**Kick-off: granite gantry stage for display glass**

A young company repairs faults on display panels with its own optical tools. It needs its first stages on customers' pilot lines, and asks us for a granite gantry motion stage with two heads. Its tools still change monthly, so mounting, cable and air provision must suit tools that don't exist yet. We plan 12 stages a year at a build cost of no more than €300,000 each, without tools and control cabinet.

What it must do:

- Take a glass sheet of 1,100 x 620 mm, 10 kg with its carrier, hold it flat and turn it by 2° either way.
- Raise the sheet by at least 70 mm for a robot's fork.
- Carry 20 kg on each head, and let each head reach the whole sheet. Heads move at 1 m/s across and 0.5 m/s front to back, with 4 and 2 m/s² in normal work, and adjust in height by 90 mm.
- Carry 10 kg of lamps or nozzles across the sheet's full width, and move them front to back on their own at 0.5 m/s.
- Keep a head's path over the sheet straight within 5 µm, on a floor shaken by pumps and trucks.
- Stop in a controlled way (IEC 60204-1, category 1) on the stop button or on loss of air or mains, without dropping a tool.

It must fit a bay 4.3 m wide, 3.2 m deep and 2.7 m high, and weigh no more than 13 t. It runs inside the customer's locked enclosure. The site gives dry air at 6 bar and vacuum at -0.7 bar; the cabinet gives 325 V and 24 V.

We mill, turn, weld and fold sheet in house, and buy in stonework, castings, forgings, extrusions, mouldings, plating and electronics.

# The design

**What moves, and what stands still**

The sheet could travel front to back under a fixed bridge. The lamps would still need a drive of their own, and the lift and the robot's hand-over point would have to travel or wait. I keep the sheet in place and move the bridge. It travels 1,500 mm, so it also clears the table for loading.

I estimate 910 kg for bridge, saddles and cable frame, and 75 kg for each head with its tool: 1,060 kg in all. With both heads at one end, that side carries 455 + 0.8 x 150 = 575 kg. At 2 m/s² it needs 1,150 N. Each head needs 75 x 4 = 300 N.

**Stone on six air springs**

The slab is 3,000 x 2,800 x 280 mm and weighs 6.5 t. A 400 mm slab would add 2.8 t and bring the stage to about 14 t, over the limit. Granite side beams and guides raise the bridge above the table. Their M16 screws pull on D-shaped aluminium nuts in cross holes, because stone holds no thread of its own.

About 9.7 t floats. An isolator lifts 2,900 kg at 6 bar, or 2,660 kg at 5.5 bar. With four, the rear pair would bear about 2.8 t each when the bridge stands over it, more than they lift at 5.5 bar. Six average 1.6 t, and none bears over 1.9 t. Three valves control them, so the slab stands on three points.

The frame below is welded from S235 hollow section. At twelve a year a cast bed would not repay its pattern.

**Air films where straightness counts**

Profile rails would be cheaper on the bridge, but they copy their bolted seats into the path. Porous air pads on lapped granite average the surface. The cost aim keeps air for the bridge, the heads and the table's corners. The lamp carrier, the height slides and the table's drive run on rails.

Each saddle stands on six pads of 80 x 200 mm. The motor's magnets pull with an estimated 9.5 kN and the weight adds 5.6 kN, so a pad bears 2.5 kN on average. The bridge's joint sits 50 mm inboard, which brings the inner pads to about 2.9 kN. At 2 m/s² the moving mass, about 0.3 m above the motors, adds 0.4 kN to each pad at one end (575 x 2 x 0.3 / 0.43 / 2). A pad is rated at 4 kN at 4 bar and gets about 5 bar, which should lift 5 kN. With four pads, 330 mm apart, the inner ones would bear 4.9 kN then and 5.5 kN in an emergency stop, and touch the stone. Longer pads would bend more on their single balls, so a third pair shares the load.

Only the left guide steers. Four fixed pads and four sprung pads hold it between them, and the right saddle floats sideways. Each sprung pad presses with 500 N, 2,000 N together. Warmed by 20 K, it keeps 370 N, or 1,480 N together. Two heads accelerating the same way push with 600 N, and with 1,800 N when they brake at peak force.

A 7075 flexure with four 9 mm spokes joins each saddle to the bridge and lets it yaw. The bridge is granite as well: an aluminium beam would grow by 62 µm per kelvin over the 2,700 mm between the guides, about three times as much as stone.

**Two heads on one line**

Ball screws would need one spindle for each head, side by side. Two linear-motor coils share one magnet track instead. They give 350 N each against the 300 N needed. The bridge has a 1,200 N motor at each end, against the 1,150 N of the worse side.

Each head is a box of four milled 25 mm plates round the bridge, on ten pads. Those underneath and behind sit on leaves cut into the plates, which keep 370 N of the 500 N preload as the motor warms.

**One screw drive, used five times**

Both height slides, the table's turn and the two lift units each have the same 200 W servo with brake, 16 x 5 ball screw and milled housing. At 0.64 N m and 90 % the screw gives 720 N.

- Height: about 12 kg of slide and 20 kg of tool need 314 N.
- Turn: a direct torque motor was the alternative. A 455 mm arm makes 327 N m out of the same small servo. Reaching 2°/s in 0.1 s takes about 9 N m.
- Lift: two units give 1,440 N for about 60 kg, or 590 N.

The lift units stand in front of and behind the table and pass through the slab, so the pins don't turn with the sheet. Slots in the chuck leave room for the turn. The pins rise 77 mm above its face and clear the 65 mm datum blocks by 12 mm.

**The lamp carrier**

A bar of 120 x 30 mm spans the table, 162 mm above the chuck. Each end rides on one size 35 rail with two carriages and a 350 N linear motor. Carriage, coil and spaced read head are all 55 mm high, so the truck above them is a flat plate.

**How twelve a year shapes the pieces**

Structural aluminium is mostly milled from 6061 plate, or sawn from tube and bar. Covers and brackets are laser-cut and bent, with a bend radius of one sheet thickness. The floor frame's threads for levelling mounts, isolators and feet are tapped after welding. The bar nuts need one simple extrusion die. Motors, pads, scales, isolators, rails and screws are bought.

**Cables for tools nobody has drawn yet**

Six inlets at the rear of the right-hand deck feed trays along the slab. Two carriers serve the bridge, two the heads and one the lamp carrier. Each head's tower has four tool sockets and four air ports, one of them live; each end of the bridge has five of both, the air ports as spares. The lamp carrier's motors and read heads take two sockets at each end. Beside them sit a third, for tools, and an air port; the left-hand pair is live and the right-hand one spare. The lamp carrier's cable carrier is 80 mm wide, because one of 50 mm would be full without the tools' lines. The port's air branches off ahead of the receiver, so that nozzles can't empty it. How much they may draw from the main beside the pads and levelling valves is to be tested. The tool faces have M6 threads at 50 mm pitch and two dowel holes.

**Building and servicing it**

The frame is levelled first, then the stone goes on. Table and lift go in while the crane can reach them, then the lamp carrier, saddles and bridge. The saddles' studs are set on the bench, with air on, before the flexure covers one of the middle pair. The bridge coils slide in along their tracks on a plastic shim, because their pull would slam a saddle down. The heads are closed on the bench and run on from the bridge's ends, which have no magnets. Holes in the head plate let a key reach the front pads' studs later.

**Check against the brief**

- Sheet size: met; the chuck is 1,120 x 680 mm. Flatness under vacuum: to be tested.
- Turn of 2° either way: met. It takes 15.9 mm at the arm, and the stops stand at 18 mm.
- Lift of 70 mm: met, 77 mm.
- Reach: met across, as each head covers 652 mm past the middle toward the other and 947 mm away from it. The last 80 mm of sheet toward the other head are reached only at 50 mm/s, because the collision switch slows both. At the sheet's rear edge, the tool point may stand at most 100 mm in front of the head's face while the lamp carrier has tools on. Without them it is 160 mm, the last 60 mm of it at 50 mm/s, because the bridge goes no further back than 750 mm. The buyer has yet to say whether the tools and the slow strips allow this.
- Payloads: met by the drives as worked above. On the lamp carrier, 10 kg amid the bar's free 1,230 mm bend it by 0.2 mm, at 2 MPa: met. The saddles' inner pads come to 3.3 kN when the bridge accelerates, and to 2.9 + 2.37 x 0.3 / 0.43 / 2 = 3.7 kN in an emergency stop. Heads and tools, whose mass hangs an estimated 0.15 m in front of the bridge's middle, add 0.2 kN (0.8 x 150 x 9.81 x 0.15 / 0.43 / 2). Of the 5 kN that a pad lifts, 1.1 kN is left for the heads' own stop, for studs set unevenly and for a saddle that bends. The pads are to be tested with 20 kg a head.
- Speeds: to be tested.
- Acceleration: to be tested. On estimated masses the motors reach it, but at rated force the bridge has only 4 % to spare for cable drag; beyond that it draws on its peak force.
- Height adjustment of 90 mm: met, 100 mm.
- Lamps on their own drive: met only behind the heads. With tools fitted, the bar must stay 60 mm or more behind the bridge's middle. Whether lamps must ever pass the heads is to be asked; if so, the lamp carrier must be redrawn. Its threads end 50 mm short of the sheet's sides, so a full-width lamp overhangs them.
- Straightness within 5 µm and floor vibration: to be tested.
- Stopping: at peak force the bridge stops in 30 mm (575 kg on the worse side, 2,370 N) and a head in 42 mm. A head's 38 J meets two 48 J buffers. Servo brakes hold tools and lift: 314 N turn a screw with 0.25 N m, and such a brake holds at least the servo's rated 0.64 N m. The linear axes have no brakes: a 5 litre receiver floats the 44 pads, which use about 110 litres a minute, for about 4 s, or less while a head's tool draws air from the same hose, then friction holds bridge and heads. Those tools need a hose of their own, from ahead of the receiver. If a drive fails, the cabinet must short the linear coils, which alone halts bridge and heads in about 100 mm. The whole sequence is to be tested. When warm, the left guide's sprung pads yield to their stop screws, 0.1 mm, when both heads brake the same way at peak force, as 1,480 N can't hold 1,800 N: their leaves must be stiffer, or the heads brake more gently.
- Bay: met, 3,840 x 2,846 x 2,375 mm of 4,300 x 3,200 x 2,700 mm.
- Mass: met, estimated at 11.3 t of 13 t.
- Tool provision: met on the heads but for the air hose named above, with one live air port each, and on the lamp carrier, with one live socket and one live air port beside the bar's left end.
- Volume and €300,000: not costed; quotes and our own hours have to be added up before release. The welded frame, the shared screw drive, the rails on lesser axes, and plate and sheet instead of castings serve this aim.

design.py (build123d, millimetres) builds the pieces and their assembly, and ends with product, the parts list, where each made piece names the folder of its shop programs. Its other words: bodies: what moves as one, the first standing still; joins: how the copies of a body hold; joints: a tree, each at 0 in the pose drawn; stops: copies that meet at the end of a range; loops: pins that close a linkage; couples: gears, screws, belts and cables; cables: drawn only; order: each copy with the way it comes from, and how far; show: about six seconds of the product at work; along: threaded on before the wire is fixed; slings: cloth or cord fast to two bodies; yearly: how many are made in a year; spec: the ratings, loads, sizes and flows of such a product; drives: what moves each axis; tools: tool points with their payload. Part 1 of 6:

FILE: design.py
"""Granite gantry stage for display glass: an air-borne bridge with two heads, a lower bar gantry and a turning table with a pin lift."""

import math
from collections import Counter, defaultdict, namedtuple
from contextlib import contextmanager

from build123d import *


# ---------------------------------------------------------------- Screws and holes; whatever has no lock nut goes in with medium thread locker
PITCH = {3: 0.5, 4: 0.7, 5: 0.8, 6: 1, 8: 1.25, 10: 1.5, 12: 1.75, 16: 2}
CLEAR = {3: 3.4, 4: 4.5, 5: 5.5, 6: 6.6, 8: 9, 10: 11, 12: 13.5, 16: 17.5}  # ISO 273, medium
COUNTERBORE = {3: 6.5, 4: 8, 5: 10, 6: 11, 8: 15, 10: 18, 12: 20, 16: 26}  # DIN 974
TAP_DEPTH = {3: 8, 4: 10, 5: 13, 6: 15, 8: 20, 10: 25, 12: 28, 16: 36}
LENGTHS = (6, 8, 10, 12, 14, 16, 20, 25, 30, 35, 40, 45, 50, 55, 60, 65, 70, 80, 90, 100, 110, 120, 130, 140, 150, 160, 180, 200, 220, 240, 260, 280, 300, 320, 340)
CAP_HEAD = {3: (5.5, 2.5), 4: (7, 3), 5: (8.5, 4), 6: (10, 5), 8: (13, 6), 10: (16, 8), 12: (18, 10), 16: (24, 14)}  # ISO 4762: head, key
BUTTON_HEAD = {4: (7.6, 2.2, 2.5), 5: (9.5, 2.75, 3), 6: (10.5, 3.3, 4)}  # ISO 7380: head, its height, key
LOCK_NUT = {3: (5.5, 4), 4: (7, 5), 5: (8, 6.2), 6: (10, 7)}  # ISO 10511: across flats, height
WASHERS = {10: (20, 10.5, 2), 12: (30, 13, 6), 16: (40, 17, 6)}  # outside, bore, thickness: ISO 7089, and DIN 7349 on granite
# Screws on washers are torqued: M10 to 50 N m (25 kN, 114 MPa on the aluminium), M12 to 85 N m (35 kN, 62 MPa on the stone), M16 to 160 N m (50 kN, 49 MPa)
DOWEL_D, DOWEL_L, DOWEL_DEEP = 6, 20, 11  # ISO 2338 m6, in H7 holes
DOWEL_SLOT_L = 10  # the second dowel of a pair stands in a slot that points at the first
LEAD_IN, EDGE_BREAK = 0.5, 0.3
SKIN, SHEET = 2, 3  # aluminium covers, steel brackets; the bend radius is one thickness
FACING = {"+X": (0, 90, 0), "-X": (0, -90, 0), "+Y": (-90, 0, 0), "-Y": (90, 0, 0), "+Z": (0, 0, 0), "-Z": (180, 0, 0)}
RISING, SINKING = (Align.CENTER, Align.CENTER, Align.MIN), (Align.CENTER, Align.CENTER, Align.MAX)
SIDES = (-1, 1)
UP, DOWN, LEFT, RIGHT, FRONT, REAR = (0, 0, 1), (0, 0, -1), (-1, 0, 0), (1, 0, 0), (0, -1, 0), (0, 1, 0)


def grid(du, dv, nu=2, nv=2, u=0, v=0):
    return [(u + (i - (nu - 1) / 2) * du, v + (j - (nv - 1) / 2) * dv) for i in range(nu) for j in range(nv)]


def circle(diameter, count, start=0):
    return [(diameter / 2 * math.cos(a), diameter / 2 * math.sin(a)) for a in (math.radians(start + 360 * k / count) for k in range(count))]


def shifted(spots, du=0, dv=0):
    return [(u + du, v + dv) for u, v in spots]


def mirrored(spots):
    return [(s * x, y) for s in SIDES for x, y in spots]


def crosswise(spots):
    return [(v, u) for u, v in spots]


def on(side, level, spots):
    """Places on a face that looks toward side; a spot gives the two other coordinates, in the order x, y, z."""
    k = "XYZ".index(side[1])
    return [Location((*spot[:k], level, *spot[k:]), FACING[side]) for spot in spots]


def toward(place, way):
    """The same place, turned about its z so that its y points along way."""
    normal = Plane(place).z_dir
    return Location(Plane(place.position, Vector(way).cross(normal), normal))


# ---------------------------------------------------------------- Floor frame
WEDGE_W, WEDGE_L, WEDGE_H, WEDGE_Y = 280, 200, 50, 1280
WEDGE_BASE_T, WEDGE_TOP_T, WEDGE_CORE_W = 18, 14, 170
WEDGE_BOLTS = grid(220, 0, 2, 1, v=-20)
WEDGES = [Pos(0, y, 0) * Rot(0, 0, turn) for y, turn in ((-WEDGE_Y, 180), (0, -90), (WEDGE_Y, 0))]  # under the right sill; each screw looks outward
SILL_X, SILL_W, SILL_H, SILL_L, FRAME_WALL = 1170, 400, 150, 2660, 10
SILL_TOP = WEDGE_H + SILL_H
CROSS_W, CROSS_H, CROSS_WALL, CROSS_Z, CROSS_YS = 200, 100, 8, 120, (-920, 0, 920)
MIDDLE_DECK_Y, MIDDLE_DECK_BOLTS = CROSS_YS[0] / 2, grid(850, 800, 3, 2)
MIDDLE_DECK_HOLE = 5.8  # M5, ISO 273 coarse, for the scatter of so long a pattern
PEDESTAL_W, PEDESTAL_H, PEDESTAL_WALL, PEDESTAL_Y = 350, 185, 12, 1075
PEDESTAL_YS = (-PEDESTAL_Y, 300, PEDESTAL_Y)  # on six isolators none bears over 1900 kg, 70 % of its lift at 5.5 bar
PEDESTAL_PLATE_W, PEDESTAL_PLATE_T, VENT = 400, 20, 20
RIM, RIM_WALL, RIM_Z, RIM_LEFT, RIM_RIGHT = 80, 4, 120, -2010, 1830
RIM_Y = SILL_L / 2 + FRAME_WALL + RIM
RIM_X, RIM_SCREWS = (RIM_LEFT + RIM_RIGHT) / 2, [spot for s in SIDES for spot in grid(140, 40, u=s * 1210)]  # the screws close the threads for the shipping brackets
DECK_GAP, DECK_EDGE = 2, 40
LOOM_TRAY_W, LOOM_TRAY_L, LOOM_TRAY_H, LOOM_TRAY_BOLTS = 78, 1380, 50, grid(1100, 0, 2, 1)  # two lengths, end to end
LOOM_TRAY_XS = [s * (LOOM_TRAY_L + DECK_GAP) / 2 for s in SIDES]
OUTRIGGER, OUTRIGGER_WALL, OUTRIGGER_YS = 60, 5, range(-1200, 1201, 400)  # close enough for a man to stand on the deck
DECK_Z = RIM_Z - RIM / 2 + OUTRIGGER
DECK_W = {-1: -RIM_LEFT - RIM - SILL_X - SILL_W / 2, 1: RIM_RIGHT - RIM - SILL_X - SILL_W / 2}
DUCT, DUCT_WALL, DUCT_OUT, DUCT_L, DUCT_Y, DUCT_ACCESS, DUCT_BOLT_YS = 100, 2, 120, 2100, -100, 14, OUTRIGGER_YS[1::2]
FOOT_X, FOOT_PLATE_W, FOOT_PLATE_T, FOOT_H = -1805, 60, 15, 28
ISOLATOR_W, ISOLATOR_H, ISOLATOR_FLANGE, ISOLATOR_FLANGE_T = 290, 165, 370, 15
ISOLATOR_BOLTS = grid(330, 330)
ISOLATOR_Z = SILL_TOP + PEDESTAL_H + PEDESTAL_PLATE_T
VALVE_W, VALVE_L, VALVE_H, VALVE_Y, VALVE_Z = 40, 60, 70, -60, 75
VALVE_BOLTS = grid(44, 0, 2, 1)
PANEL_W, PANEL_D, PANEL_H, PANEL_FOOT, PANEL_AT = 360, 160, 150, 50, (1560, 1180)
PANEL_BOLTS, PANEL_EARTH = grid(240, 236), (0, 60)
INLET_PITCH, MODULE_PITCH = 56, 14.6
PANEL_SOCKETS, PANEL_PORTS, PANEL_BUTTON = grid(INLET_PITCH, 0, 6, 1), grid(36, 0, 2, 1, 26, 85), (-35, 85)
MAIN_HOSE, MAIN_PORT_D, MAIN_PORT_AF, MAIN_NUT_H = 10, 20, 24, 5  # the air main, 7 bore, feeds the pads and the levelling valves at once
GLAND_D, GLAND_BORE, GLAND_L, GLAND_BACK = 16, 10.4, 25, 8
PANEL_GLANDS = [[(x + SIDES[k % 2] * INLET_PITCH / 4, 25 + 30 * (k // 2)) for k in range(count)] for (x, _), count in zip(PANEL_SOCKETS, (6, 6, 6, 6, 5, 5))]  # behind each inlet
INLET_SIZE, INLET_CUT, INLET_BOLTS, INLET_FLANGE, INLET_BACK = (43, 140, 29), (35, 112), grid(32, 130), 4, 15  # heavy-duty connector, size 24 B
DECK_EARTH = (1644, 1125)

# ---------------------------------------------------------------- Stone
GRANITE = 3.0e-3  # g a cubic mm
SLAB_W, SLAB_D, SLAB_T, STONE_EDGE = 3000, 2800, 280, 3
SLAB_Z = ISOLATOR_Z + ISOLATOR_H
SLAB_TOP = SLAB_Z + SLAB_T
NOTCH_W, NOTCH_D, NOTCH_R = 1300, 450, 80
WELL_D = 120  # for the vacuum line
BEAM_X, BEAM_W, BEAM_L, BEAM_H = 1350, 210, 2360, 420
BEAM_HOLE, BEAM_HOLE_ZS = 70, (85, 345)
BEAM_BOLTS = grid(0, 200, 1, 12)
BEAM_SINK, GUIDE_SINK = 20, 25
BAR_NUT_L, BAR_NUT_H = 200, 25
GUIDE_W, GUIDE_H = 310, 115
GUIDE_Z = SLAB_TOP + BEAM_H
GUIDE_TOP = GUIDE_Z + GUIDE_H
BRIDGE_L, BRIDGE_D, BRIDGE_H, BRIDGE_Z, BRIDGE_SINK = 2740, 260, 340, 1535, 20
BRIDGE_MID, BRIDGE_TOP = BRIDGE_Z + BRIDGE_H / 2, BRIDGE_Z + BRIDGE_H
GROOVE_H, GROOVE_D = 90, 30
INSERTS = {12: (22, 36), 6: (12, 22)}  # thread: diameter, length
BOND = 0.1
SLAB_INSERTS = on("-Y", -SLAB_D / 2, [s for side in SIDES for s in grid(320, 177, 3, 2, side * 1095, SLAB_T / 2)]) + on("-Y", NOTCH_D - SLAB_D / 2, grid(940, 177, v=SLAB_T / 2) + grid(470, 0, 3, 1, v=165) + [(0, 245)])
BEAM_INSERTS = {12: on("-Y", -BEAM_L / 2, grid(106, 107, v=238)), 6: on("-Y", -BEAM_L / 2, [(-53, 331), (53, 331), (0, 228), (0, 52)])}

# ---------------------------------------------------------------- Motors, guides and scales
Motor = namedtuple("Motor", "track_w modules module_l rows coil_w coil_l stack bolts")
TRACK_H, TRACK_SINK, MOTOR_GAP = 14.4, 6.4, 0.9
TRACK_PAIRS = 4  # pairs of screws that hold each module down against the coil's magnetic pull
Y_MOTOR = Motor(130, 4, 512, 115, 125, 375, 60, grid(290, 36, 2, 3) + grid(350, 36, 2, 3))  # its screws stand clear of the bridge
X_MOTOR = Motor(80, 5, 448, 65, 75, 200, 55, grid(90, 36, 3, 2))
BAR_MOTOR = X_MOTOR._replace(module_l=384)
HALL_L, HALL_W, HALL_H, HALL_BOLTS = 14, 48, 36, grid(32, 0, 2, 1, v=38)
Rail = namedtuple("Rail", "w h waist pitch screw head sink height gap block_w block_l steel_l holes deep")
RAIL_15 = Rail(15, 15, 11, 60, 4, 7.5, 5.3, 28, 4.3, 34, 61.4, 39.4, grid(26, 26), 5)
RAIL_SEAT_W, RAIL_SEAT_D = 18, 1.5  # a size 15 rail is pushed against one wall of its groove
RAIL_35 = Rail(34, 29, 25, 80, 8, 14, 12, 55, 7.5, 70, 112.4, 80, grid(50, 50), 12)
Pad = namedtuple("Pad", "l w t ball stud pitch stud_l nut_af nut_h")  # porous air bearings on ball studs
PAD = Pad(100, 50, 20, 13, 12, 1, 58, 18, 6)
BIG_PAD = Pad(200, 80, 30, 20, 16, 1.5, 73, 24, 8)
FLY, PAD_ROOM = 0.04, 5  # the air film is 0.005 in service
STAND_OFF = PAD.t + PAD_ROOM
PAD_PORT, PAD_PORT_L, PAD_HOSE, TEE_OUT, TEE_D, TEE_L = 5, 4, 4, 12, 10.5, 30  # a push-in tee in the side of each pad
# Of two pads that face each other, one has its stud in a boss on two leaves, 710 N a mm. The stud is turned 0.7 past touching and presses with 500 N (180 MPa in the leaves);
# 20 K of motor heat take 0.18 of this, and 370 N are left. The leaves are drawn unbent
LEAF_W, LEAF_L, LEAF_T, LEAF_SLOT = 30, 45, 2.5, 12
# Two set screws behind each sprung pad keep a run into the buffers off its leaves. Once the stud is set, each is turned in until it touches, and 30 degrees back
PAD_STOP, PAD_STOP_L, PAD_STOP_GAP, PAD_STOPS = 8, 25, 0.1, grid(72, 0, 2, 1)
SCALE_W, SCALE_T = 8, 0.3
READER_L, READER_W, READER_H = 40, 16, 24
READER_BOLTS, READER_SINK = grid(28, 0, 2, 1), 10
SPACER_H = 30

# ---------------------------------------------------------------- Ball screw drive, the same on Z, lift and theta; z = 0 is the face that its housing sits on
SCREW_D, SCREW_LEAD, SCREW_L, JOURNAL, JOURNAL_L, DRIVE_END, DRIVE_END_L = 16, 5, 200, 12, 26, 10, 18
NUT_D, NUT_L, NUT_FLANGE, NUT_FLANGE_T, NUT_FLATS = 28, 40, 48, 10, 40
NUT_BOLTS = [spot for k, spot in enumerate(circle(38, 8)) if k % 4 != 2]
NUT_BORE = NUT_D + 0.1
BEARING_OD, BEARING_W, BEARING_PROUD, BEARING_LIP, BEARING_RACE = 28, 16, 3, 23, 21.5
SHIM_ROOM, BEARING_NIP = 0.5, 0.04  # the shim is picked so that the housing clamps the outer rings
HOUSING_W, HOUSING_L, HOUSING_FLANGE, HOUSING_FLANGE_T, HOUSING_ROOM, HOUSING_KEYHOLE = 60, 75, 100, 12, 44, 11
HOUSING_BOLTS = grid(82, 40)
COUPLING_D, COUPLING_L, COUPLING_Z, COUPLING_SCREW = 32, 40, -46, (11, 14)
SERVO_W, SERVO_L, SERVO_FLANGE_T, SERVO_PILOT, SERVO_PILOT_H, SERVO_SHAFT, SERVO_SHAFT_L = 60, 140, 7, 50, 3, 14, 30
SERVO_BOLTS, SERVO_SOCKETS, SERVO_SOCKET_H = circle(70, 4, 45), (-45, 20 - SERVO_L), 14  # power with brake, encoder
SERVO_RATED, SERVO_PEAK = 0.64, 1.91  # N m
STOP_POSTS, STOP_POST_L, STOP_POST_SINK = {10: 30, 8: 20}, 72, 28  # screw: diameter; they bear a stalled servo
BUFFER_D, BUFFER_H, BUFFER_STUD = 34, 30, 6

# ---------------------------------------------------------------- Y axis
Y_TRAVEL = 750
END_PLATE_W, END_PLATE_H, END_PLATE_T, END_PLATE_R, END_PLATE_UP = 315, 180, 30, 15, 10
END_PLATE_BOLTS = grid(90, 54, 4, 2, v=55)
ABSORBERS, ABSORBER_D, ABSORBER_PITCH, ABSORBER_BODY, ABSORBER_L = grid(210, 0, 2, 1, v=140), 33, 1.5, 90, 130
SADDLE_W, SADDLE_L, SADDLE_H, SADDLE_UP, SADDLE_STEP, SADDLE_STEP_X = 360, 660, 70, 10, 18, 85
SADDLE_Z = GUIDE_TOP + SADDLE_UP
SADDLE_PADS = grid(220, 215, 2, 3)  # with two pairs, the inner pads would touch the stone in an emergency stop
SADDLE_NUT_ROOM, SADDLE_HOSE_WAY = 40, 20
SADDLE_HOSE_X = SADDLE_PADS[-1][0] + BIG_PAD.w / 2 + TEE_OUT
CHEEK_T, CHEEK_L, CHEEK_H, CHEEK_Z = 25, 560, 182, GUIDE_Z - 5
CHEEK_BOLTS = grid(150, 0, 4, 1, v=167)
CHEEK_PADS = grid(148, 0, 4, 1, v=80)
MASTER = -1  # the left guide leads the bridge, between a fixed and a sprung row of pads; the right saddle floats sideways
Y_SCALE_Z, Y_SCALE_L = GUIDE_Z + 15, 1700
FLEXURE_X, FLEXURE_W, FLEXURE_RIM, FLEXURE_HUB, FLEXURE_SPOKE, FLEXURE_RELIEF, FLEXURE_R = 1300, 260, 36, 90, 9, 1, 11  # spokes
FLEXURE_Z = SADDLE_Z + SADDLE_H
FLEXURE_H = BRIDGE_Z - FLEXURE_Z
FLEXURE_BOLTS, FLEXURE_SINK, HUB_BOLTS = grid(FLEXURE_W - FLEXURE_RIM, FLEXURE_W - FLEXURE_RIM), 26, grid(56, 56)
FLEXURE_DOWELS = grid(0, FLEXURE_W - FLEXURE_RIM, 1, 2)
TRAY_W, TRAY_L, TRAY_H, TRAY_Z, TRAY_X = 180, 2760, 60, 809, 1600
TRAY_BRACKET_W, TRAY_BRACKET_H, TRAY_BRACKET_FLANGE, TRAY_BRACKET_YS = 190, 210, 50, (-1345, -450, 450, 1345)
TRAY_PORT_Y, TRAY_BRACKET_DROPS, TRAY_BOLT_XS, TRAY_PORT = 1230, (45, 115, 185), (-55, 65), (100, 34, 12)
TRAY_EARTH = (60, 1170)
Carrier = namedtuple("Carrier", "w h radius pitch")
CARRIER_WALL, CARRIER_END, CARRIER_BOLT_IN = 3, 50, 20
Y_CARRIER, Y_CARRIER_X, Y_CARRIER_RUN, Y_CARRIER_PAST = Carrier(80, 40, 140, 55), 1610, 470, 40
Y_ARM_W, Y_ARM_L = 120, 105
Y_ARM_Z = TRAY_Z + SHEET + 2 * Y_CARRIER.radius
Y_ARM_BOLTS = grid(90, 40, v=CHEEK_Z + 35)

# ---------------------------------------------------------------- Bridge fittings
BLOCK_L, BLOCK_H, BLOCK_SINK, BLOCK_POCKET = 270, 70, 25, (160, 200, 35)
BLOCK_X = BRIDGE_L / 2 - BLOCK_L / 2
BLOCK_BOLTS, BLOCK_TAPS = grid(210, 190), grid(100, 70)
BUFFER_YS = (-32, -110)  # above and below the bridge: together they meet a loaded head level with its centre of mass
BUFFER_BLOCK_L, BUFFER_BLOCK_H, BUFFER_BLOCK_SINK = 65, 60, 25
BUFFER_BLOCK_X, BUFFER_BLOCK_BOLTS = BLOCK_X - (BLOCK_L - BUFFER_BLOCK_L) / 2, grid(0, 140, 1, 2)
END_BOX_W, END_BOX_D, END_BOX_H = 140, 320, 405
END_BOX_Z = BRIDGE_TOP + BLOCK_H - END_BOX_H / 2
END_BOX_BOLTS = grid(120, 200)  # their inserts keep clear of the top block's
END_BOX_SOCKETS, END_BOX_PORTS = grid(0, 82, 1, 5, u=50), grid(0, 82, 1, 5, u=102)
TUBE, TUBE_WALL, TAPPED_WALL = 40, 3, 5
RACK_W, RACK_H, RACK_MID, RACK_YS, RACK_TIE_XS = 3080, 430, 170, (-40, 110), (-1200, -600, 0, 600, 1200)
RACK_Z = BRIDGE_TOP + BLOCK_H
RACK_Y, RACK_GAP = sum(RACK_YS) / 2, RACK_YS[1] - RACK_YS[0] - TUBE
RACK_STUB_X = BLOCK_X - BLOCK_L / 2 + TUBE / 2
RACK_FOOT_L, RACK_FOOT_T = 180, 8
STRIP_L, STRIP_W, STRIP_PORT, STRIP_PORT_X, STRIP_EARTH, STRIP_BOLTS = 2500, 130, (110, 60, 15), 125, (1235, 0), [(x, 0) for x in RACK_TIE_XS[::2]]
X_CARRIER, X_CARRIER_FIXED, X_CARRIER_RUNS, X_CARRIER_SHORT = Carrier(80, 30, 90, 40), 240, 1110, 30

# ---------------------------------------------------------------- Heads; heights count from the bridge's middle
HEAD_XS, CARRIAGE_W, PLATE_T = (-605, 580), 245, 25
BUMPER_T, BUMPER_W, BUMPER_BOLTS = 20, 70, grid(48, 0, 2, 1, v=PLATE_T / 2)  # two keep the heads apart through the buffers' whole stroke
X_REACH, HEAD_SPACING = BLOCK_X - BLOCK_L / 2 - BUFFER_H - CARRIAGE_W / 2, CARRIAGE_W + BUMPER_T + BUFFER_H
CARRIAGE_Y, CARRIAGE_Z = BRIDGE_D / 2 + STAND_OFF, BRIDGE_H / 2 + STAND_OFF
CARRIAGE_BOLTS = grid(90, 0, 3, 1)
CORNER_BOLTS = [(x, s * (CARRIAGE_Y + PLATE_T / 2)) for s in SIDES for x, _ in CARRIAGE_BOLTS]
CORNER_DOWELS = grid(90, 0, 2, 1, v=-CARRIAGE_Y - PLATE_T / 2)
FRONT_PADS, REAR_PADS, LEVEL_PADS = grid(194, 215), grid(0, 205, 1, 2), grid(130, 0, 2, 1, v=-95)
X_SCALE_Y, X_SCALE_L, READER_WAY_X, READER_WAY_D = 60, 2000, 55, 18
SWITCH_SIZE, SWITCH_AT, SWITCH_BOLTS = (32, 20, 8), (104, 120), grid(0, 12, 1, 2, u=-8)
FLAG_L, FLAG_W, FLAG_X, FLAG_BOLTS = 255, 24, -50, grid(40, 0, 2, 1, u=-30)  # passes 2 over the switch from 120 before the heads meet; at full speed the two stop in 105
Z_TRAVEL, Z_AXIS_Y, Z_RAIL_L, Z_RAIL_Z, Z_NUT_Z = 50, -208, 340, -5, 85
Z_BLOCKS = grid(136, 176, v=Z_RAIL_Z)
Z_RAILS, Z_RAIL_Y = [(x, Z_RAIL_Z) for x, _ in Z_BLOCKS[::2]], RAIL_SEAT_D - CARRIAGE_Y - PLATE_T
HEAD_W, HEAD_LOW, HEAD_HIGH, HEAD_FACE, HEAD_T, HEAD_CHANNEL, HEAD_LAND_HIGH = 265, -197, 160, -264, 20, 100, 120
HEAD_RECESS, HEAD_RECESS_D, HEAD_KEYHOLE = 52, 6.5, 8.5
HEAD_SIDE_SCREW = [(HEAD_T / 2, -100)]  # for a tool's side clamps
TOOL_TAPS, TOOL_DOWELS = grid(50, 50, 2, 3, v=-20), grid(0, 200, 1, 2, v=-70)
Z_STOP_Z, Z_STOP_PLAY, Z_STOP_DEEP = -85, 2, 10
BRACKET_W, BRACKET_BACK, BRACKET_BOLTS = 64, 24, grid(48, 20, v=NUT_L / 2)
TOWER_T, TOWER_BACK, NECK_FRONT, TOWER_FRONT, TOWER_CHIN, TOWER_TOP = 10, -70, -240, -333, 457, 665
TOWER_X = (HEAD_W - TOWER_T) / 2
TOWER_FOOT_BOLTS = grid(62, 0, 3, 1, -155, CARRIAGE_Z + PLATE_T / 2)
TOWER_NECK_ZS, TOWER_FACE_ZS, TOWER_TOP_YS, TOWER_BACK_ZS, TOWER_ARM_ZS = (250, 410), (485, 645), (-305, -100), (250, 420), (530, 565)
TOWER_SOCKETS, TOWER_PORTS = grid(58, 0, 4, 1, v=622), grid(58, 0, 4, 1, v=540)
TOWER_LEADS, TOWER_LEAD_HOLE, GROMMET_LIP = grid(176, 0, 2, 1, v=-275), 20, 2
TOWER_WINDOW, TOWER_WINDOW_Z, TOWER_NOTCH = (220, 36, 10), 612, (60, 24)
X_ARM_Z = RACK_Z + RACK_MID + SHEET + 2 * X_CARRIER.radius - BRIDGE_MID
BOARD_W, BOARD_H, BOARD_T, BOARD_AT, STANDOFF_H = 90, 64, 1.6, (-160, 510), 10
BOARD_BOLTS = grid(80, 54)
BOARD_TERMINALS = {"trunk": (0, -26), "motor": (-39, 0), "read head": (-13, 26), "switch": (20, 26)}
SOCKET_D, SOCKET_FLANGE, SOCKET_BACK, PLUG_L, PORT_D, PANEL_PLAY = 20, 34, 18, 60, 12, 0.4
HOOD_D, HOOD_L, HOOD_THREAD, HOOD_BORE = 26, 40, 12, 8.4

# ---------------------------------------------------------------- Lower gantry
BAR_Y, BAR_TRAVEL = -170, 750
BAR_RAIL_X, BAR_RAIL_L, BAR_TRACK_X, BAR_SCALE_X, BAR_SCALE_L, BAR_BLOCK_Y = 690, 1920, 790, 880, 1700, 75
STOP_W, STOP_T, STOP_H, STOP_Y, STOP_SINK, STOP_BUFFER_Z = 260, 30, 85, 985, 40, 67
STOP_BOLTS = grid(200, 0, 2, 1)
TRUCK_X, TRUCK_W, TRUCK_L, TRUCK_T = 775, 290, 270, 30
TRUCK_Z = SLAB_TOP + RAIL_35.height
COLUMN_X, COLUMN_W, COLUMN_WALL, COLUMN_H = 730, 200, 10, 195
COLUMN_PLATE_W, COLUMN_PLATE_D, COLUMN_SPIGOT = 220, 210, 3
COLUMN_TIES, COLUMN_TIE_SINK, COLUMN_SCREWS = grid(150, 140), 5, grid(0, 40, 1, 2, 70, 40)
COLUMN_Z = TRUCK_Z + TRUCK_T + PLATE_T
CASE_X, CASE_W, CASE_D, CASE_H, CASE_FACE_T, CASE_T = 800, 370, 200, 240, 15, 20
CASE_Z = COLUMN_Z + COLUMN_H + PLATE_T
CASE_LID_XS, CASE_WEB_ZS, CASE_BRACKET_BOLTS = (-100, 100), (-50, 50), grid(50, 120)
CASE_SCREWS = [(50, -60), (90, -60), (140, -60), (90, -5), (-140, -60), (-140, -5)]  # spare threads for tooling, closed by screws
BAR_L, BAR_W, BAR_T, BAR_BOLTS = 1980, 120, 30, grid(240, 80)
BAR_TAPS = grid(100, 80, 11, 2)  # its tools hang under it
CASE_BRACKET_W, CASE_BRACKET_H, CASE_BRACKET_YS, CASE_SOCKETS = 85, 220, (-70, 45), grid(0, 90, 1, 2, u=48)
CASE_TOOL_SOCKET, CASE_TOOL_PORT = [(48, 0)], [(48, 85)]
CASE_BRACKET_LIP, CASE_EARTH, ZONE_SWITCH_AT = 35, (-50, 0), (-52, 60)
ZONE_FLAG_YS, ZONE_FLAG_ZS, ZONE_FLAG_BOLTS = (-280, 20), (20, -5, -35), grid(148, 0, 2, 1, -74, 11)  # passes 2 from the switch once the bar is under 60 behind the bridge's middle
BAR_CARRIER, BAR_CARRIER_X, BAR_CARRIER_RUN, BAR_CARRIER_PAST = Carrier(80, 25, 100, 40), -1070, 560, 30
BAR_ARM_W, BAR_ARM_T, BAR_ARM_BOLTS = 120, 6, grid(80, 0, 2, 1, v=-35)

# ---------------------------------------------------------------- Table
RING_D, RING_OD, RING_H, RING_TRACK, RING_ROLLER, RING_SINK = 160, 295, 35, 227.5, 14, 10.8
RING_INNER_BOLTS, RING_OUTER_BOLTS = circle(184, 12), circle(270, 12)
SEAT_W, SEAT_H, SEAT_BORE, PILOT_H, SEAT_BOLTS = 320, 40, 245, 3, grid(270, 270)
HUB_D, HUB_BORE, HUB_PLAY, PILOT_PLAY = 210, 146, 0.04, 0.2
HUB_Z = SLAB_TOP + SEAT_H + RING_H
RING_SCALE_Z, READER_PLATE_W, READER_PLATE_BOLTS = 960, 110, grid(84, 0, 2, 1, v=20)
TABLE_W, TABLE_D, TABLE_Z, TABLE_R = 1120, 680, 998, 10
POST_W, POST_H = 80, 210
POSTS = [(x, s * (TABLE_D - POST_W) / 2) for s in SIDES for x in ((POST_W - TABLE_W) / 2, -300, 300, (TABLE_W - POST_W) / 2)]
POST_BOLTS = grid(0, 44, 1, 2)
CHUCK_Z = TABLE_Z + PLATE_T + POST_H
GROOVES, VACUUM_GROOVE_W, VACUUM_GROOVE_D, VACUUM_PORT = ((980, 500), (700, 300), (420, 100)), 6, 1, (80, 50)  # for a sheet of 1100 x 620, which covers them all
CORNER_W, CORNER_H, CORNER_SINK, CORNER_STUD, CORNERS, CORNER_BLOCK_BOLTS = 125, 115, 40, 30, grid(980, 470), grid(0, 90, 1, 2)
CORNER_WINDOW, CORNER_WINDOW_Z = 50, 67  # a ratchet reaches the stud through it
DATUM_SIZE, DATUMS, DATUM_BOLTS, DATUM_SINK = (75, 40, 65), grid(760, 0, 2, 1, v=-315), grid(44, 0, 2, 1, v=-7), 35
DATUM_LAND, DATUM_TAPER = 10, 15  # the taper, in degrees, leads a sheet down that is laid up to 14 too far forward
SENSOR_SIZE, SENSOR_Y, SENSOR_Z, SENSOR_BOLTS, SENSOR_EYE = (50, 32, 120), 22, 130, grid(0, 80, 1, 2), 18
THETA_RANGE, THETA_R, THETA_AXIS_Z, THETA_RAIL_Y, THETA_RAIL_L, THETA_STOPS = 2, 455, 915, -390, 160, grid(106, 72)
THETA_BASE_XS, THETA_BASE_YS, THETA_BASE_T = (-110, 130), (-515, -365), 15
THETA_BASE_BOLTS = [(-90, -495), (-90, -425), (85, -495), (112, -382)]
THETA_WALL_W, THETA_WALL_H, THETA_WALL_BOLTS, THETA_WALL_DOWELS = 110, 85, grid(0, 56, 1, 2), grid(0, 90, 1, 2)
SLIDER_W, SLIDER_YS, SLIDER_TOP, SLIDER_SINK, SLOT_L, SLOT_DEEP = 50, (-500, -370), 972, 54.5, 24, 14
SLIDER_Z = SLAB_TOP + THETA_BASE_T - RAIL_SEAT_D + RAIL_15.height
ROLLER_D, ROLLER_W, ROLLER_PLAY = 16, 11, 0.04
PLUNGER_D, PLUNGER_L, PLUNGER_PIN, PLUNGER_OUT, PLUNGER_Z = 8, 22, 3.5, 0.5, 964  # pressed in by 2.5, it holds the roller on one flank with 58 N
ARM_W, ARM_YS, ARM_BOLTS = 80, (-475, -260), grid(50, 44, v=-300)
STAGE_BRACKET_AT, STAGE_BRACKET_SIZE, STAGE_SOCKETS, STAGE_BRACKET_BOLTS = (355, -760), (160, 50, 95), grid(48, 0, 3, 1, v=52), grid(110, 0, 2, 1, v=30)
STAGE_EARTH = (0, 82)
REGULATOR_AT, REGULATOR_BOLTS = (-500, -880), grid(110, 0, 2, 1)
RECEIVER_AT, RECEIVER_D, RECEIVER_L, RECEIVER_DROP, RECEIVER_BOSS, RECEIVER_BOLTS = (-800, 700), 160, 320, 100, 25, grid(200, 180)  # keeps the pads afloat for 4 s
JUNCTION_AT, JUNCTION_SIZE, JUNCTION_BOLTS = (-290, -830), (180, 110, 100), grid(120, 134)

# ---------------------------------------------------------------- Pin lift
LIFT_YS, LIFT_TRAVEL, LIFT_WELL = (-700, 700), 80, (270, 150, 30)
LIFT_PLATE_W, LIFT_PLATE_D, LIFT_PLATE_T, LIFT_PLATE_BOLTS = 320, 200, 45, grid(290, 170)
ROD_D, RODS, ROD_Z = 20, grid(210, 90), 290
BUSH_D, BUSH_L, BUSH_LIP, COLLAR_D, COLLAR_H, COLLAR_SLIT, COLLAR_LUG = 32, 42, 24, 40, 15, 1.5, 6
KEEPER_D, KEEPER_T, KEEPERS = 15, 1, grid(167, 90)  # washers that hold the bushes in
COLLAR_SCREW = [((COLLAR_D + ROD_D) / 4, COLLAR_H / 2)]
RAM_D, RAM_Z, RAM_BORE, RAM_BORE_L, RAM_ROOM = 50, 600, 20, 140, 56
LIFT_HEAD_W, LIFT_HEAD_D, LIFT_HEAD_H, LIFT_HEAD_R, LIFT_HEAD_Z, LIFT_HEAD_SINK = 320, 130, 110, 45, 985, 70
TIE_W, TIE_D, TIE_T, TIE_WINDOW = 260, 140, 12, (150, 100)
GUARD_H, GUARD_BOLTS = 295, grid(120, 0, 2, 1, v=LIFT_PLATE_T / 2)
SPINE_W, SPINE_H, SPINE_WALL, SPINE_L, SPINE_BOLTS = 80, 40, 4, 1530, grid(0, 90, 1, 2)
SPINE_Z = LIFT_HEAD_Z + LIFT_HEAD_H
PIN_ARM_L, PIN_ARM_W, PIN_ARM_T, PIN_ARM_YS, PIN_ARM_BOLTS = 880, 40, 15, (-200, 0, 200), grid(50, 0, 2, 1)
PIN_D, PIN_ROOM, PIN_SPOTS = 12, 18, grid(280, 0, 4, 1)
PINS, PIN_SWING = [(x, y) for x, _ in PIN_SPOTS for y in PIN_ARM_YS], THETA_RANGE + 0.5  # the chuck's slots let it turn to its stops round the pins
PIN_Z = SPINE_Z + SPINE_H + PIN_ARM_T
PIN_L = CHUCK_Z + PLATE_T - PIN_Z - 3  # the pins park 3 under the chuck's face, and raise the sheet 77, over the datum blocks


# ================================================================ Features
def sunk(places, diameter, depth):
    """Flat-bottomed holes."""
    with Locations(*places):
        Cylinder(diameter / 2, depth, align=SINKING, mode=Mode.SUBTRACT)


def screw_holes(places, d, through, sink=0):
    sunk(places, CLEAR[d], through)
    if sink:
        sunk(places, COUNTERBORE[d], sink)


def washer_holes(places, d, through, sink):
    """The screw's head lies sink deep, on a washer."""
    screw_holes(places, d, through)
    sunk(places, WASHERS[d][0] + 2, sink + WASHERS[d][2])


def dowel_holes(places):
    sunk(places, DOWEL_D, DOWEL_DEEP)


def dowel_hole_and_slot(places):
    """For the piece that is set over two dowels: the hole locates it, the slot clocks it."""
    hole, slot = places
    dowel_holes([hole])
    with BuildSketch(Plane(slot.position, slot.position - hole.position, Plane(slot).z_dir)) as outline:
        SlotOverall(DOWEL_SLOT_L, DOWEL_D)
    extrude(outline.sketch, amount=-DOWEL_DEEP, mode=Mode.SUBTRACT)


def tapped_holes(places, d, depth=None):
    """Blind threads, drilled three pitches deeper."""
    depth = depth or TAP_DEPTH[d]
    sunk(places, d, depth)
    sunk(places, d - PITCH[d], depth + 3 * PITCH[d])


def seats(places, diameter, depth):
    """Bores with a lead-in."""
    sunk(places, diameter, depth)
    with Locations(*places):
        Cone(diameter / 2, diameter / 2 + LEAD_IN, LEAD_IN, align=SINKING, mode=Mode.SUBTRACT)


def flush(d):
    """The depth of a counterbore that hides a cap screw's head."""
    return d + 1


def key_holes(places, d, through, wall):
    """A screw clamps the far wall of a tube; its head passes the near one."""
    screw_holes(places, d, through)
    sunk(places, COUNTERBORE[d], wall)


def drive_seat(face, through):
    """What a drive housing needs on the plate that carries it: a pilot for the bearings, a way for the screw, four threads."""
    seats([face], BEARING_OD, BEARING_PROUD + SHIM_ROOM)
    sunk([face], BEARING_LIP, through)
    tapped_holes([face * place for place in on("+Z", 0, HOUSING_BOLTS)], 6)


def nut_seat(face, depth):
    seats([face], NUT_BORE, depth)
    tapped_holes([face * place for place in on("+Z", 0, NUT_BOLTS)], 5)


def rail_seats(places, length):
    """Grooves along each place's x; the rail lies against the wall toward -y."""
    with BuildSketch(*map(Plane, places)) as grooves:
        with Locations((0, (RAIL_SEAT_W - RAIL_15.w) / 2)):
            SlotCenterToCenter(length, RAIL_SEAT_W)
    extrude(grooves.sketch, amount=-RAIL_SEAT_D, mode=Mode.SUBTRACT)


def sprung_seats(places, through):
    """Frees a boss round each stud, on two leaves that run along the place's x; the threads for the pad's stop screws lie to either side."""
    with BuildSketch(*map(Plane, places)) as slots:
        with GridLocations(0, LEAF_W + LEAF_SLOT, 1, 2):
            SlotOverall(LEAF_W + 2 * LEAF_L, LEAF_SLOT)
    extrude(slots.sketch, amount=-through, mode=Mode.SUBTRACT)
    with BuildSketch(*map(Plane, places)) as leaves:
        with GridLocations(LEAF_W + LEAF_L, 0, 2, 1):
            Rectangle(LEAF_L, LEAF_W + LEAF_SLOT)
    extrude(leaves.sketch, amount=LEAF_T - through, mode=Mode.SUBTRACT)
    sunk([place * stop for place in places for stop in on("+Z", 0, crosswise(PAD_STOPS))], PAD_STOP, through)


def inserts(table):
    """Holes of a bought piece that are threaded, from rows of (places, thread, depth)."""
    for places, d, depth in table:
        sunk(places, d, depth)


def deep(places, d):
    return places, d, TAP_DEPTH[d]


def bent(corners, t):
    """The section of a sheet that is bent at right angles; it lies to the left of the line through corners."""
    points = [Vector(c) for c in corners]
    lefts = [Vector(0, 0, 1).cross((b - a).normalized()) for a, b in zip(points, points[1:])]
    others = [p + n * t for p, n in zip(points, [lefts[0], *(a + b for a, b in zip(lefts, lefts[1:])), lefts[-1]])]
    with BuildSketch() as section:
        with BuildLine():
            Polyline(*points, *others[::-1], close=True)
        make_face()
        for k in range(1, len(points) - 1):
            outside, inside = (points[k], others[k]) if lefts[k - 1].cross(lefts[k]).Z > 0 else (others[k], points[k])
            fillet(section.vertices().sort_by_distance(inside)[0], t)
            fillet(section.vertices().sort_by_distance(outside)[0], 2 * t)
    return section.sketch


def cut_edges(sheet, t):
    """The edges round the outline and the windows of a sheet t thick, on both of its sides."""
    sides = [face for face in sheet.faces() if 2 * face.area > t * sum(edge.length for edge in face.edges())]
    uses = Counter(edge for face in sides for edge in face.edges() if not edge.is_closed)
    return [edge for edge, count in uses.items() if count == 1]


def box_section(w, h, wall):
    with BuildSketch() as section:
        RectangleRounded(w, h, 2 * wall)
        RectangleRounded(w - 2 * wall, h - 2 * wall, wall, mode=Mode.SUBTRACT)
    return section.sketch


def box_tube(plane, w, h, wall, length):
    """A length of hollow section about the plane's normal, its middle at the origin."""
    with BuildPart() as tube:
        with BuildSketch(plane):
            add(box_section(w, h, wall))
        extrude(amount=length / 2, both=True)
    return tube.part


def track_bolts(motor):
    return grid(motor.module_l / TRACK_PAIRS, motor.rows, TRACK_PAIRS * motor.modules, 2)


def rail_bolts(rail, length):
    return grid(rail.pitch, 0, int((length - 2 * rail.head) // rail.pitch) + 1, 1)


def carrier_bolts(carrier):
    """Across the run, CARRIER_BOLT_IN from its end."""
    return grid(0, carrier.w - 20, 1, 2)


def deck_bolts(side):
    """Measured outward from the sill."""
    return [DECK_EDGE, DECK_W[side] - DECK_EDGE]


# ================================================================ Floor frame
def make_sill():
    with BuildPart() as sill:
        add(box_tube(Plane.XZ, SILL_W, SILL_H, FRAME_WALL, SILL_L))
        sunk([wedge * place for wedge in WEDGES for place in on("-Z", -SILL_H / 2, WEDGE_BOLTS)], 10, FRAME_WALL)
    return sill.part


def make_sill_cap(dressed=True):
    with BuildPart() as cap:
        with BuildSketch(Plane.XZ):
            RectangleRounded(SILL_W, SILL_H, 2 * FRAME_WALL)
            with Locations((0, VENT - SILL_H / 2 + 2)):
                Circle(CLEAR[10] / 2, mode=Mode.SUBTRACT)  # vent
        extrude(amount=FRAME_WALL)
        if dressed:
            chamfer(cut_edges(cap, FRAME_WALL), EDGE_BREAK)
    return cap.part


def make_cross_tube():
    with BuildPart() as tube:
        add(box_tube(Plane.YZ, CROSS_W, CROSS_H, CROSS_WALL, 2 * SILL_X - SILL_W))
        sunk(on("-Z", -CROSS_H / 2, [(0, 0)]), CLEAR[8], CROSS_WALL)  # vent
        sunk(on("+Z", CROSS_H / 2, [(x, y + math.copysign(MIDDLE_DECK_Y, -y)) for x, y in MIDDLE_DECK_BOLTS]), 5, CROSS_WALL)
    return tube.part


def make_pedestal():
    return box_tube(Plane.XY, PEDESTAL_W, PEDESTAL_W, PEDESTAL_WALL, PEDESTAL_H)


def make_pedestal_plate(dressed=True):
    with BuildPart() as plate:
        with BuildSketch():
            RectangleRounded(PEDESTAL_PLATE_W, PEDESTAL_PLATE_W, 10)
            Circle(VENT, mode=Mode.SUBTRACT)
        extrude(amount=PEDESTAL_PLATE_T)
        sunk(on("+Z", PEDESTAL_PLATE_T, ISOLATOR_BOLTS), 12, PEDESTAL_PLATE_T)
        if dressed:
            chamfer(cut_edges(plate, PEDESTAL_PLATE_T), EDGE_BREAK)
    return plate.part


def rim_tube(length):
    """Mitred at both ends; the long face looks toward -y."""
    with BuildPart() as tube:
        add(box_tube(Plane.YZ, RIM, RIM, RIM_WALL, length))
        with BuildSketch():
            Trapezoid(length, RIM, 45)
        extrude(amount=RIM, both=True, mode=Mode.INTERSECT)
        sunk(on("-Z", -RIM / 2, [(0, 0)]), CLEAR[8], RIM_WALL)  # vent
    return tube.part


def make_long_rim():
    with BuildPart() as rim:
        add(rim_tube(RIM_RIGHT - RIM_LEFT))
        sunk(on("-Y", -RIM / 2, shifted(RIM_SCREWS, -RIM_X)), 6, RIM_WALL)
    return rim.part


def make_rear_rim():
    with BuildPart() as rim:
        add(rim_tube(RIM_RIGHT - RIM_LEFT))
        sunk(on("+Z", RIM / 2, [spot for x in LOOM_TRAY_XS for spot in shifted(LOOM_TRAY_BOLTS, x)]), 5, RIM_WALL)
    return rim.part


def make_side_rim():
    return rim_tube(2 * RIM_Y)


def outrigger(side):
    """Its inner end lies at x = 0."""
    with BuildPart() as tube:
        with BuildSketch(Plane.YZ):
            add(box_section(OUTRIGGER, OUTRIGGER, OUTRIGGER_WALL))
        extrude(amount=DECK_W[side])
        sunk(on("+Z", OUTRIGGER / 2, [(x, 0) for x in (*deck_bolts(side), DUCT_OUT)]), 5, OUTRIGGER_WALL)
    return tube.part


def make_left_outrigger():
    return outrigger(-1)


def make_right_outrigger():
    return outrigger(1)


def make_foot_plate():
    with BuildPart() as plate:
        with BuildSketch():
            RectangleRounded(FOOT_PLATE_W, FOOT_PLATE_W, 4)
        extrude(amount=FOOT_PLATE_T)
        sunk(on("+Z", FOOT_PLATE_T, [(0, 0)]), 12, FOOT_PLATE_T)
    return plate.part


def deck(side):
    """Its inner edge lies near x = 0."""
    with BuildPart() as sheet:
        with BuildSketch():
            with Locations((side * DECK_W[side] / 2, 0)):
                RectangleRounded(DECK_W[side] - 2 * DECK_GAP, 2 * (RIM_Y - RIM - DECK_GAP), 4)
        extrude(amount=SHEET)
        screw_holes(on("+Z", SHEET, [(side * x, y) for x in deck_bolts(side) for y in OUTRIGGER_YS] + [(side * DUCT_OUT, y) for y in DUCT_BOLT_YS]), 5, SHEET)
        if side > 0:
            screw_holes(on("+Z", SHEET, shifted([*shifted(PANEL_BOLTS, *PANEL_AT), DECK_EARTH], -SILL_X - SILL_W / 2)), 5, SHEET)
    return sheet.part


def make_left_deck():
    return deck(-1)


def make_right_deck():
    return deck(1)


def make_middle_deck(dressed=True):
    """Spans the front bay, from the middle of one cross tube to the next."""
    with BuildPart() as sheet:
        with BuildSketch():
            RectangleRounded(2 * SILL_X - SILL_W - 2 * CROSS_WALL, -CROSS_YS[0], 4)
        extrude(amount=SHEET)
        sunk(on("+Z", SHEET, MIDDLE_DECK_BOLTS), MIDDLE_DECK_HOLE, SHEET)
        if dressed:
            chamfer(cut_edges(sheet, SHEET), EDGE_BREAK)
    return sheet.part


def make_loom_tray(dressed=True):
    y = LOOM_TRAY_W / 2
    with BuildPart() as tray:
        with BuildSketch(Plane.YZ):
            add(bent([(-y, LOOM_TRAY_H), (-y, 0), (y, 0), (y, LOOM_TRAY_H)], SKIN))
        extrude(amount=LOOM_TRAY_L / 2, both=True)
        screw_holes(on("+Z", SKIN, LOOM_TRAY_BOLTS), 5, SKIN)
        if dressed:
            chamfer(cut_edges(tray, SKIN), EDGE_BREAK)
    return tray.part


def make_duct():
    spots = [(0, y - DUCT_Y) for y in DUCT_BOLT_YS]
    with BuildPart() as duct:
        add(box_tube(Plane.XZ, DUCT, DUCT, DUCT_WALL, DUCT_L))
        chamfer(duct.faces().filter_by(Axis.Y).edges(), EDGE_BREAK)
        screw_holes(on("-Z", -DUCT / 2, spots), 5, DUCT_WALL)
        sunk(on("+Z", DUCT / 2, spots), DUCT_ACCESS, DUCT_WALL)  # for the key
    return duct.part


def make_connector_panel(dressed=True):
    """A box that the deck closes from below: inlets on top, glands at the rear, ports and stop button in its outer end."""
    x, y, foot = PANEL_W / 2, PANEL_D / 2, PANEL_D / 2 + PANEL_FOOT
    with BuildPart() as panel:
        with BuildSketch(Plane.YZ):
            add(bent([(-foot, 0), (SKIN - y, 0), (SKIN - y, PANEL_H - SKIN), (y - SKIN, PANEL_H - SKIN), (y - SKIN, 0), (foot, 0)], SKIN))
        extrude(amount=x - 3 * SKIN, both=True)
        with BuildSketch(Plane.XZ):
            add(bent([(SKIN - x, SKIN), (SKIN - x, PANEL_H - SKIN), (x - SKIN, PANEL_H - SKIN), (x - SKIN, SKIN)], SKIN))
        extrude(amount=y - 2 * SKIN - 1, both=True)
        screw_holes(on("+Z", SKIN, PANEL_BOLTS), 5, SKIN)
        with BuildSketch(Plane.XY.offset(PANEL_H)):
            with Locations(*PANEL_SOCKETS):
                RectangleRounded(*INLET_CUT, 3)
        extrude(amount=-SKIN, mode=Mode.SUBTRACT)
        screw_holes(on("+Z", PANEL_H, [spot for socket in PANEL_SOCKETS for spot in shifted(INLET_BOLTS, *socket)]), 4, SKIN)
        sunk(on("+Y", y, sum(PANEL_GLANDS, [])), GLAND_D + PANEL_PLAY, SKIN)
        screw_holes(on("-Y", -y, [PANEL_EARTH]), 5, SKIN)
        for port, d in zip(PANEL_PORTS, (MAIN_PORT_D, PORT_D)):  # air, vacuum
            sunk(on("+X", x, [port]), d + PANEL_PLAY, SKIN)
        sunk(on("+X", x, [PANEL_BUTTON]), 22.3, SKIN)  # IEC 60947-5-1, 22 mm stop button
        if dressed:
            chamfer(cut_edges(panel, SKIN), EDGE_BREAK)
    return panel.part

# ================================================================ Fittings of the stone
def make_bar_nut():
    """Lies on the wall of a cross hole, whose axis is x."""
    with BuildPart() as nut:
        with BuildSketch(Plane.YZ):
            Circle(BEAM_HOLE / 2)
            with Locations((0, BAR_NUT_H)):
                Rectangle(BEAM_HOLE, BEAM_HOLE, mode=Mode.SUBTRACT)
        extrude(amount=BAR_NUT_L / 2, both=True)
        sunk(on("+Z", 0, [(0, 0)]), 16, BEAM_HOLE)
    return nut.part


def spare_insert(d):
    diameter, length = INSERTS[d]
    with BuildPart() as insert:
        Cylinder(diameter / 2, length, align=SINKING)
        chamfer(insert.edges().filter_by(GeomType.CIRCLE).sort_by(Axis.Z)[-1], LEAD_IN)
        with BuildSketch(Plane.XY.offset(-length / 3), Plane.XY.offset(-2 * length / 3)):  # grooves that key the epoxy
            Circle(diameter / 2)
            Circle(diameter / 2 - 1, mode=Mode.SUBTRACT)
        extrude(amount=-3, mode=Mode.SUBTRACT)
        tapped_holes([Location()], d, 2 * d)
    return insert.part


def make_large_insert():
    return spare_insert(12)


def make_small_insert():
    return spare_insert(6)


# ================================================================ Y axis
def make_end_plate():
    with BuildPart() as plate:
        with BuildSketch(Plane.XZ) as outline:
            Rectangle(END_PLATE_W, END_PLATE_H, align=(Align.CENTER, Align.MIN))
            fillet(outline.vertices().group_by(Axis.Y)[-1], END_PLATE_R)
        extrude(amount=END_PLATE_T)
        screw_holes(on("-Y", -END_PLATE_T, END_PLATE_BOLTS), 8, END_PLATE_T, flush(8))
        sunk(on("-Y", -END_PLATE_T, ABSORBERS), ABSORBER_D, END_PLATE_T)
    return plate.part


def make_saddle():
    """Its outer side looks toward +x."""
    low = SADDLE_H - SADDLE_STEP
    with BuildPart() as saddle:
        with BuildSketch():
            RectangleRounded(SADDLE_W, SADDLE_L, 6)
        extrude(amount=SADDLE_H)
        with BuildSketch(Plane.XY.offset(SADDLE_H)):
            with Locations((SADDLE_STEP_X, 0)):
                Rectangle(SADDLE_W, SADDLE_L, align=(Align.MIN, Align.CENTER))
            with Locations(*[spot for spot in SADDLE_PADS if spot[0] < 0]):
                Circle(SADDLE_NUT_ROOM / 2)
        extrude(amount=-SADDLE_STEP, mode=Mode.SUBTRACT)
        with BuildSketch():  # room for the pads
            with Locations(*[(0, y) for x, y in SADDLE_PADS if x > 0]):
                RectangleRounded(2 * SADDLE_PADS[-1][0] + BIG_PAD.w + 2 * PAD_ROOM, BIG_PAD.l + 2 * PAD_ROOM, 11)
        extrude(amount=BIG_PAD.t + PAD_ROOM - SADDLE_UP, mode=Mode.SUBTRACT)
        with BuildSketch():  # ways for the pads' tees and hose
            with GridLocations(2 * SADDLE_HOSE_X, 0, 2, 1):
                Rectangle(SADDLE_HOSE_WAY, SADDLE_L)
        extrude(amount=(BIG_PAD.t + SADDLE_HOSE_WAY) / 2 - SADDLE_UP, mode=Mode.SUBTRACT)
        with BuildSketch():  # channel for coil and track
            Rectangle(Y_MOTOR.track_w + 6, SADDLE_L)
        extrude(amount=Y_MOTOR.stack - SADDLE_UP, mode=Mode.SUBTRACT)
        sunk(on("+Z", low, SADDLE_PADS), BIG_PAD.stud, low)
        screw_holes(on("+Z", SADDLE_H, crosswise(Y_MOTOR.bolts)), 6, SADDLE_H, flush(6))
        sunk(on("+Z", SADDLE_H, [spot for spot in shifted(FLEXURE_BOLTS, FLEXURE_X - BEAM_X) if spot[0] > 0]), 10, SADDLE_H)
        tapped_holes(on("+Z", SADDLE_H, [spot for spot in shifted(FLEXURE_BOLTS, FLEXURE_X - BEAM_X) if spot[0] < 0]), 10)
        dowel_holes(on("+Z", SADDLE_H, shifted(FLEXURE_DOWELS, FLEXURE_X - BEAM_X)))
        edge = shifted(CHEEK_BOLTS, dv=CHEEK_Z - SADDLE_Z)
        tapped_holes(on("+X", SADDLE_W / 2, edge) + on("-X", -SADDLE_W / 2, edge), 10)
    return saddle.part


def cheek_plate():
    with BuildPart() as cheek:
        with BuildSketch(Plane.YZ):
            RectangleRounded(CHEEK_L, CHEEK_H, 8, align=(Align.CENTER, Align.MIN))
        extrude(amount=CHEEK_T)
        screw_holes(on("+X", CHEEK_T, CHEEK_BOLTS), 10, CHEEK_T, flush(10))
        sunk(on("+X", CHEEK_T, CHEEK_PADS), PAD.stud, CHEEK_T)
    return cheek.part


def make_cheek():
    """On each saddle's outer side, with read head and carrier arm; the master's also has the fixed pads."""
    with BuildPart() as cheek:
        add(cheek_plate())
        screw_holes(on("+X", CHEEK_T, shifted(READER_BOLTS, dv=Y_SCALE_Z - CHEEK_Z)), 3, CHEEK_T, READER_SINK)
        tapped_holes(on("+X", CHEEK_T, shifted(Y_ARM_BOLTS, dv=-CHEEK_Z)), 6)
    return cheek.part


def make_sprung_cheek():
    """On the master's inner side."""
    with BuildPart() as cheek:
        add(cheek_plate())
        sprung_seats(on("+X", CHEEK_T, CHEEK_PADS), CHEEK_T)
        tapped_holes(on("+X", CHEEK_T, ZONE_FLAG_BOLTS), 5)
    return cheek.part


def make_zone_flag():
    """Hangs on the sprung cheek, x = 0, and reaches across to the switch on the lower gantry."""
    (front, back), (top, web, low) = ZONE_FLAG_YS, ZONE_FLAG_ZS
    reach = BEAM_X - SADDLE_W / 2 - CHEEK_T - (CASE_X + CASE_W / 2 + CASE_BRACKET_W + SWITCH_SIZE[2]) - 2 - SHEET
    with BuildPart() as flag:
        with BuildSketch(Plane.XZ.offset(-back)):
            add(bent([(0, top), (0, web), (reach, web), (reach, low)], SHEET))
        extrude(amount=back - front)
        screw_holes(on("+X", SHEET, ZONE_FLAG_BOLTS), 5, SHEET)
    return flag.part


def make_flexure():
    """Four spokes let the hub, which carries the bridge, yaw in the rim."""
    inside, top = FLEXURE_W - 2 * FLEXURE_RIM, FLEXURE_H - FLEXURE_RELIEF
    with BuildPart() as flexure:
        with BuildSketch():
            RectangleRounded(FLEXURE_W, FLEXURE_W, 4)
        extrude(amount=top)
        with BuildSketch() as windows:  # milled, not wire-cut
            Rectangle(inside, inside)
            Rectangle(FLEXURE_HUB, FLEXURE_HUB, mode=Mode.SUBTRACT)
            Rectangle(inside, FLEXURE_SPOKE, mode=Mode.SUBTRACT)
            Rectangle(FLEXURE_SPOKE, inside, mode=Mode.SUBTRACT)
            fillet(windows.vertices(), FLEXURE_R)
        extrude(amount=top, mode=Mode.SUBTRACT)
        with BuildSketch():
            RectangleRounded(inside, inside, FLEXURE_R)
        extrude(amount=FLEXURE_RELIEF, mode=Mode.SUBTRACT)
        with BuildSketch(Plane.XY.offset(top)):
            RectangleRounded(FLEXURE_HUB, FLEXURE_HUB, FLEXURE_R)
        extrude(amount=FLEXURE_RELIEF)
        screw_holes(on("+Z", top, FLEXURE_BOLTS), 10, top, FLEXURE_SINK)
        tapped_holes(on("+Z", FLEXURE_H, HUB_BOLTS), 12)
        dowel_hole_and_slot(on("-Z", 0, FLEXURE_DOWELS))
    return flexure.part


def make_tray(dressed=True):
    flange = TRAY_W - 4 * SHEET - 2
    with BuildPart() as tray:
        with BuildSketch(Plane.XZ):
            add(bent([(-TRAY_W / 2, TRAY_H), (-TRAY_W / 2, 0), (TRAY_W / 2, 0), (TRAY_W / 2, TRAY_H)], SHEET))
        extrude(amount=TRAY_L / 2 - 3 * SHEET, both=True)
        with BuildSketch(Plane.YZ):
            add(bent([(-TRAY_L / 2, TRAY_H), (-TRAY_L / 2, 0), (TRAY_L / 2, 0), (TRAY_L / 2, TRAY_H)], SHEET))
        extrude(amount=flange / 2, both=True)
        screw_holes(on("+Z", SHEET, [(x, y) for x in TRAY_BOLT_XS for y in TRAY_BRACKET_YS]), 6, SHEET)
        with BuildSketch(Plane.XY):  # the trunks come up through the rear one
            with GridLocations(0, 2 * TRAY_PORT_Y, 1, 2):
                RectangleRounded(*TRAY_PORT)
        extrude(amount=SHEET, mode=Mode.SUBTRACT)
        screw_holes(on("+Z", SHEET, [(TRAY_EARTH[0], s * TRAY_EARTH[1]) for s in SIDES]), 5, SHEET)
        screw_holes(on("+Z", SHEET, [(Y_CARRIER_X - TRAY_X + v, s * (Y_CARRIER_PAST - CARRIER_BOLT_IN)) for _, v in carrier_bolts(Y_CARRIER) for s in SIDES]), 5, SHEET)
        if dressed:
            chamfer(cut_edges(tray, SHEET), EDGE_BREAK)
    return tray.part


def make_tray_bracket():
    """A gusset with one flange on the slab's side, x = 0, and one under the tray, z = 0."""
    y, bend, gap = TRAY_BRACKET_FLANGE / 2, 2 * SHEET, 3 * SHEET
    with BuildPart() as bracket:
        with BuildSketch(Plane.XZ.offset(y)):
            Polygon((bend, -bend), (bend, -TRAY_BRACKET_H), (30, -TRAY_BRACKET_H), (TRAY_BRACKET_W, -30), (TRAY_BRACKET_W, -bend), align=None)
        extrude(amount=-SHEET)
        with BuildSketch(Plane.XY.offset(-gap)):
            add(bent([(0, y), (0, -y), (gap, -y)], SHEET))
        extrude(amount=gap - TRAY_BRACKET_H)
        with BuildSketch(Plane.YZ.offset(gap)):
            add(bent([(y, 0), (-y, 0), (-y, -gap)], SHEET))
        extrude(amount=TRAY_BRACKET_W - gap)
        screw_holes(on("+X", SHEET, [(0, -drop) for drop in TRAY_BRACKET_DROPS]), 8, SHEET)
        screw_holes(on("+Z", 0, [(TRAY_X - SLAB_W / 2 + x, 0) for x in TRAY_BOLT_XS]), 6, SHEET)
    return bracket.part


def make_y_arm():
    """Hangs on the cheek, x = 0, and takes the carrier's moving end on z = 0."""
    rise = Y_ARM_BOLTS[-1][1] - Y_ARM_Z + 15
    with BuildPart() as arm:
        with BuildSketch(Plane.XZ):
            add(bent([(0, rise), (0, -SHEET), (Y_ARM_L, -SHEET)], SHEET))
        extrude(amount=Y_ARM_W / 2, both=True)
        screw_holes(on("+X", SHEET, shifted(Y_ARM_BOLTS, dv=-Y_ARM_Z)), 6, SHEET)
        screw_holes(on("+Z", 0, [(Y_CARRIER_X - BEAM_X - SADDLE_W / 2 - CHEEK_T + v, s * (Y_CARRIER_PAST - CARRIER_BOLT_IN)) for _, v in carrier_bolts(Y_CARRIER) for s in SIDES]), 5, SHEET)
    return arm.part
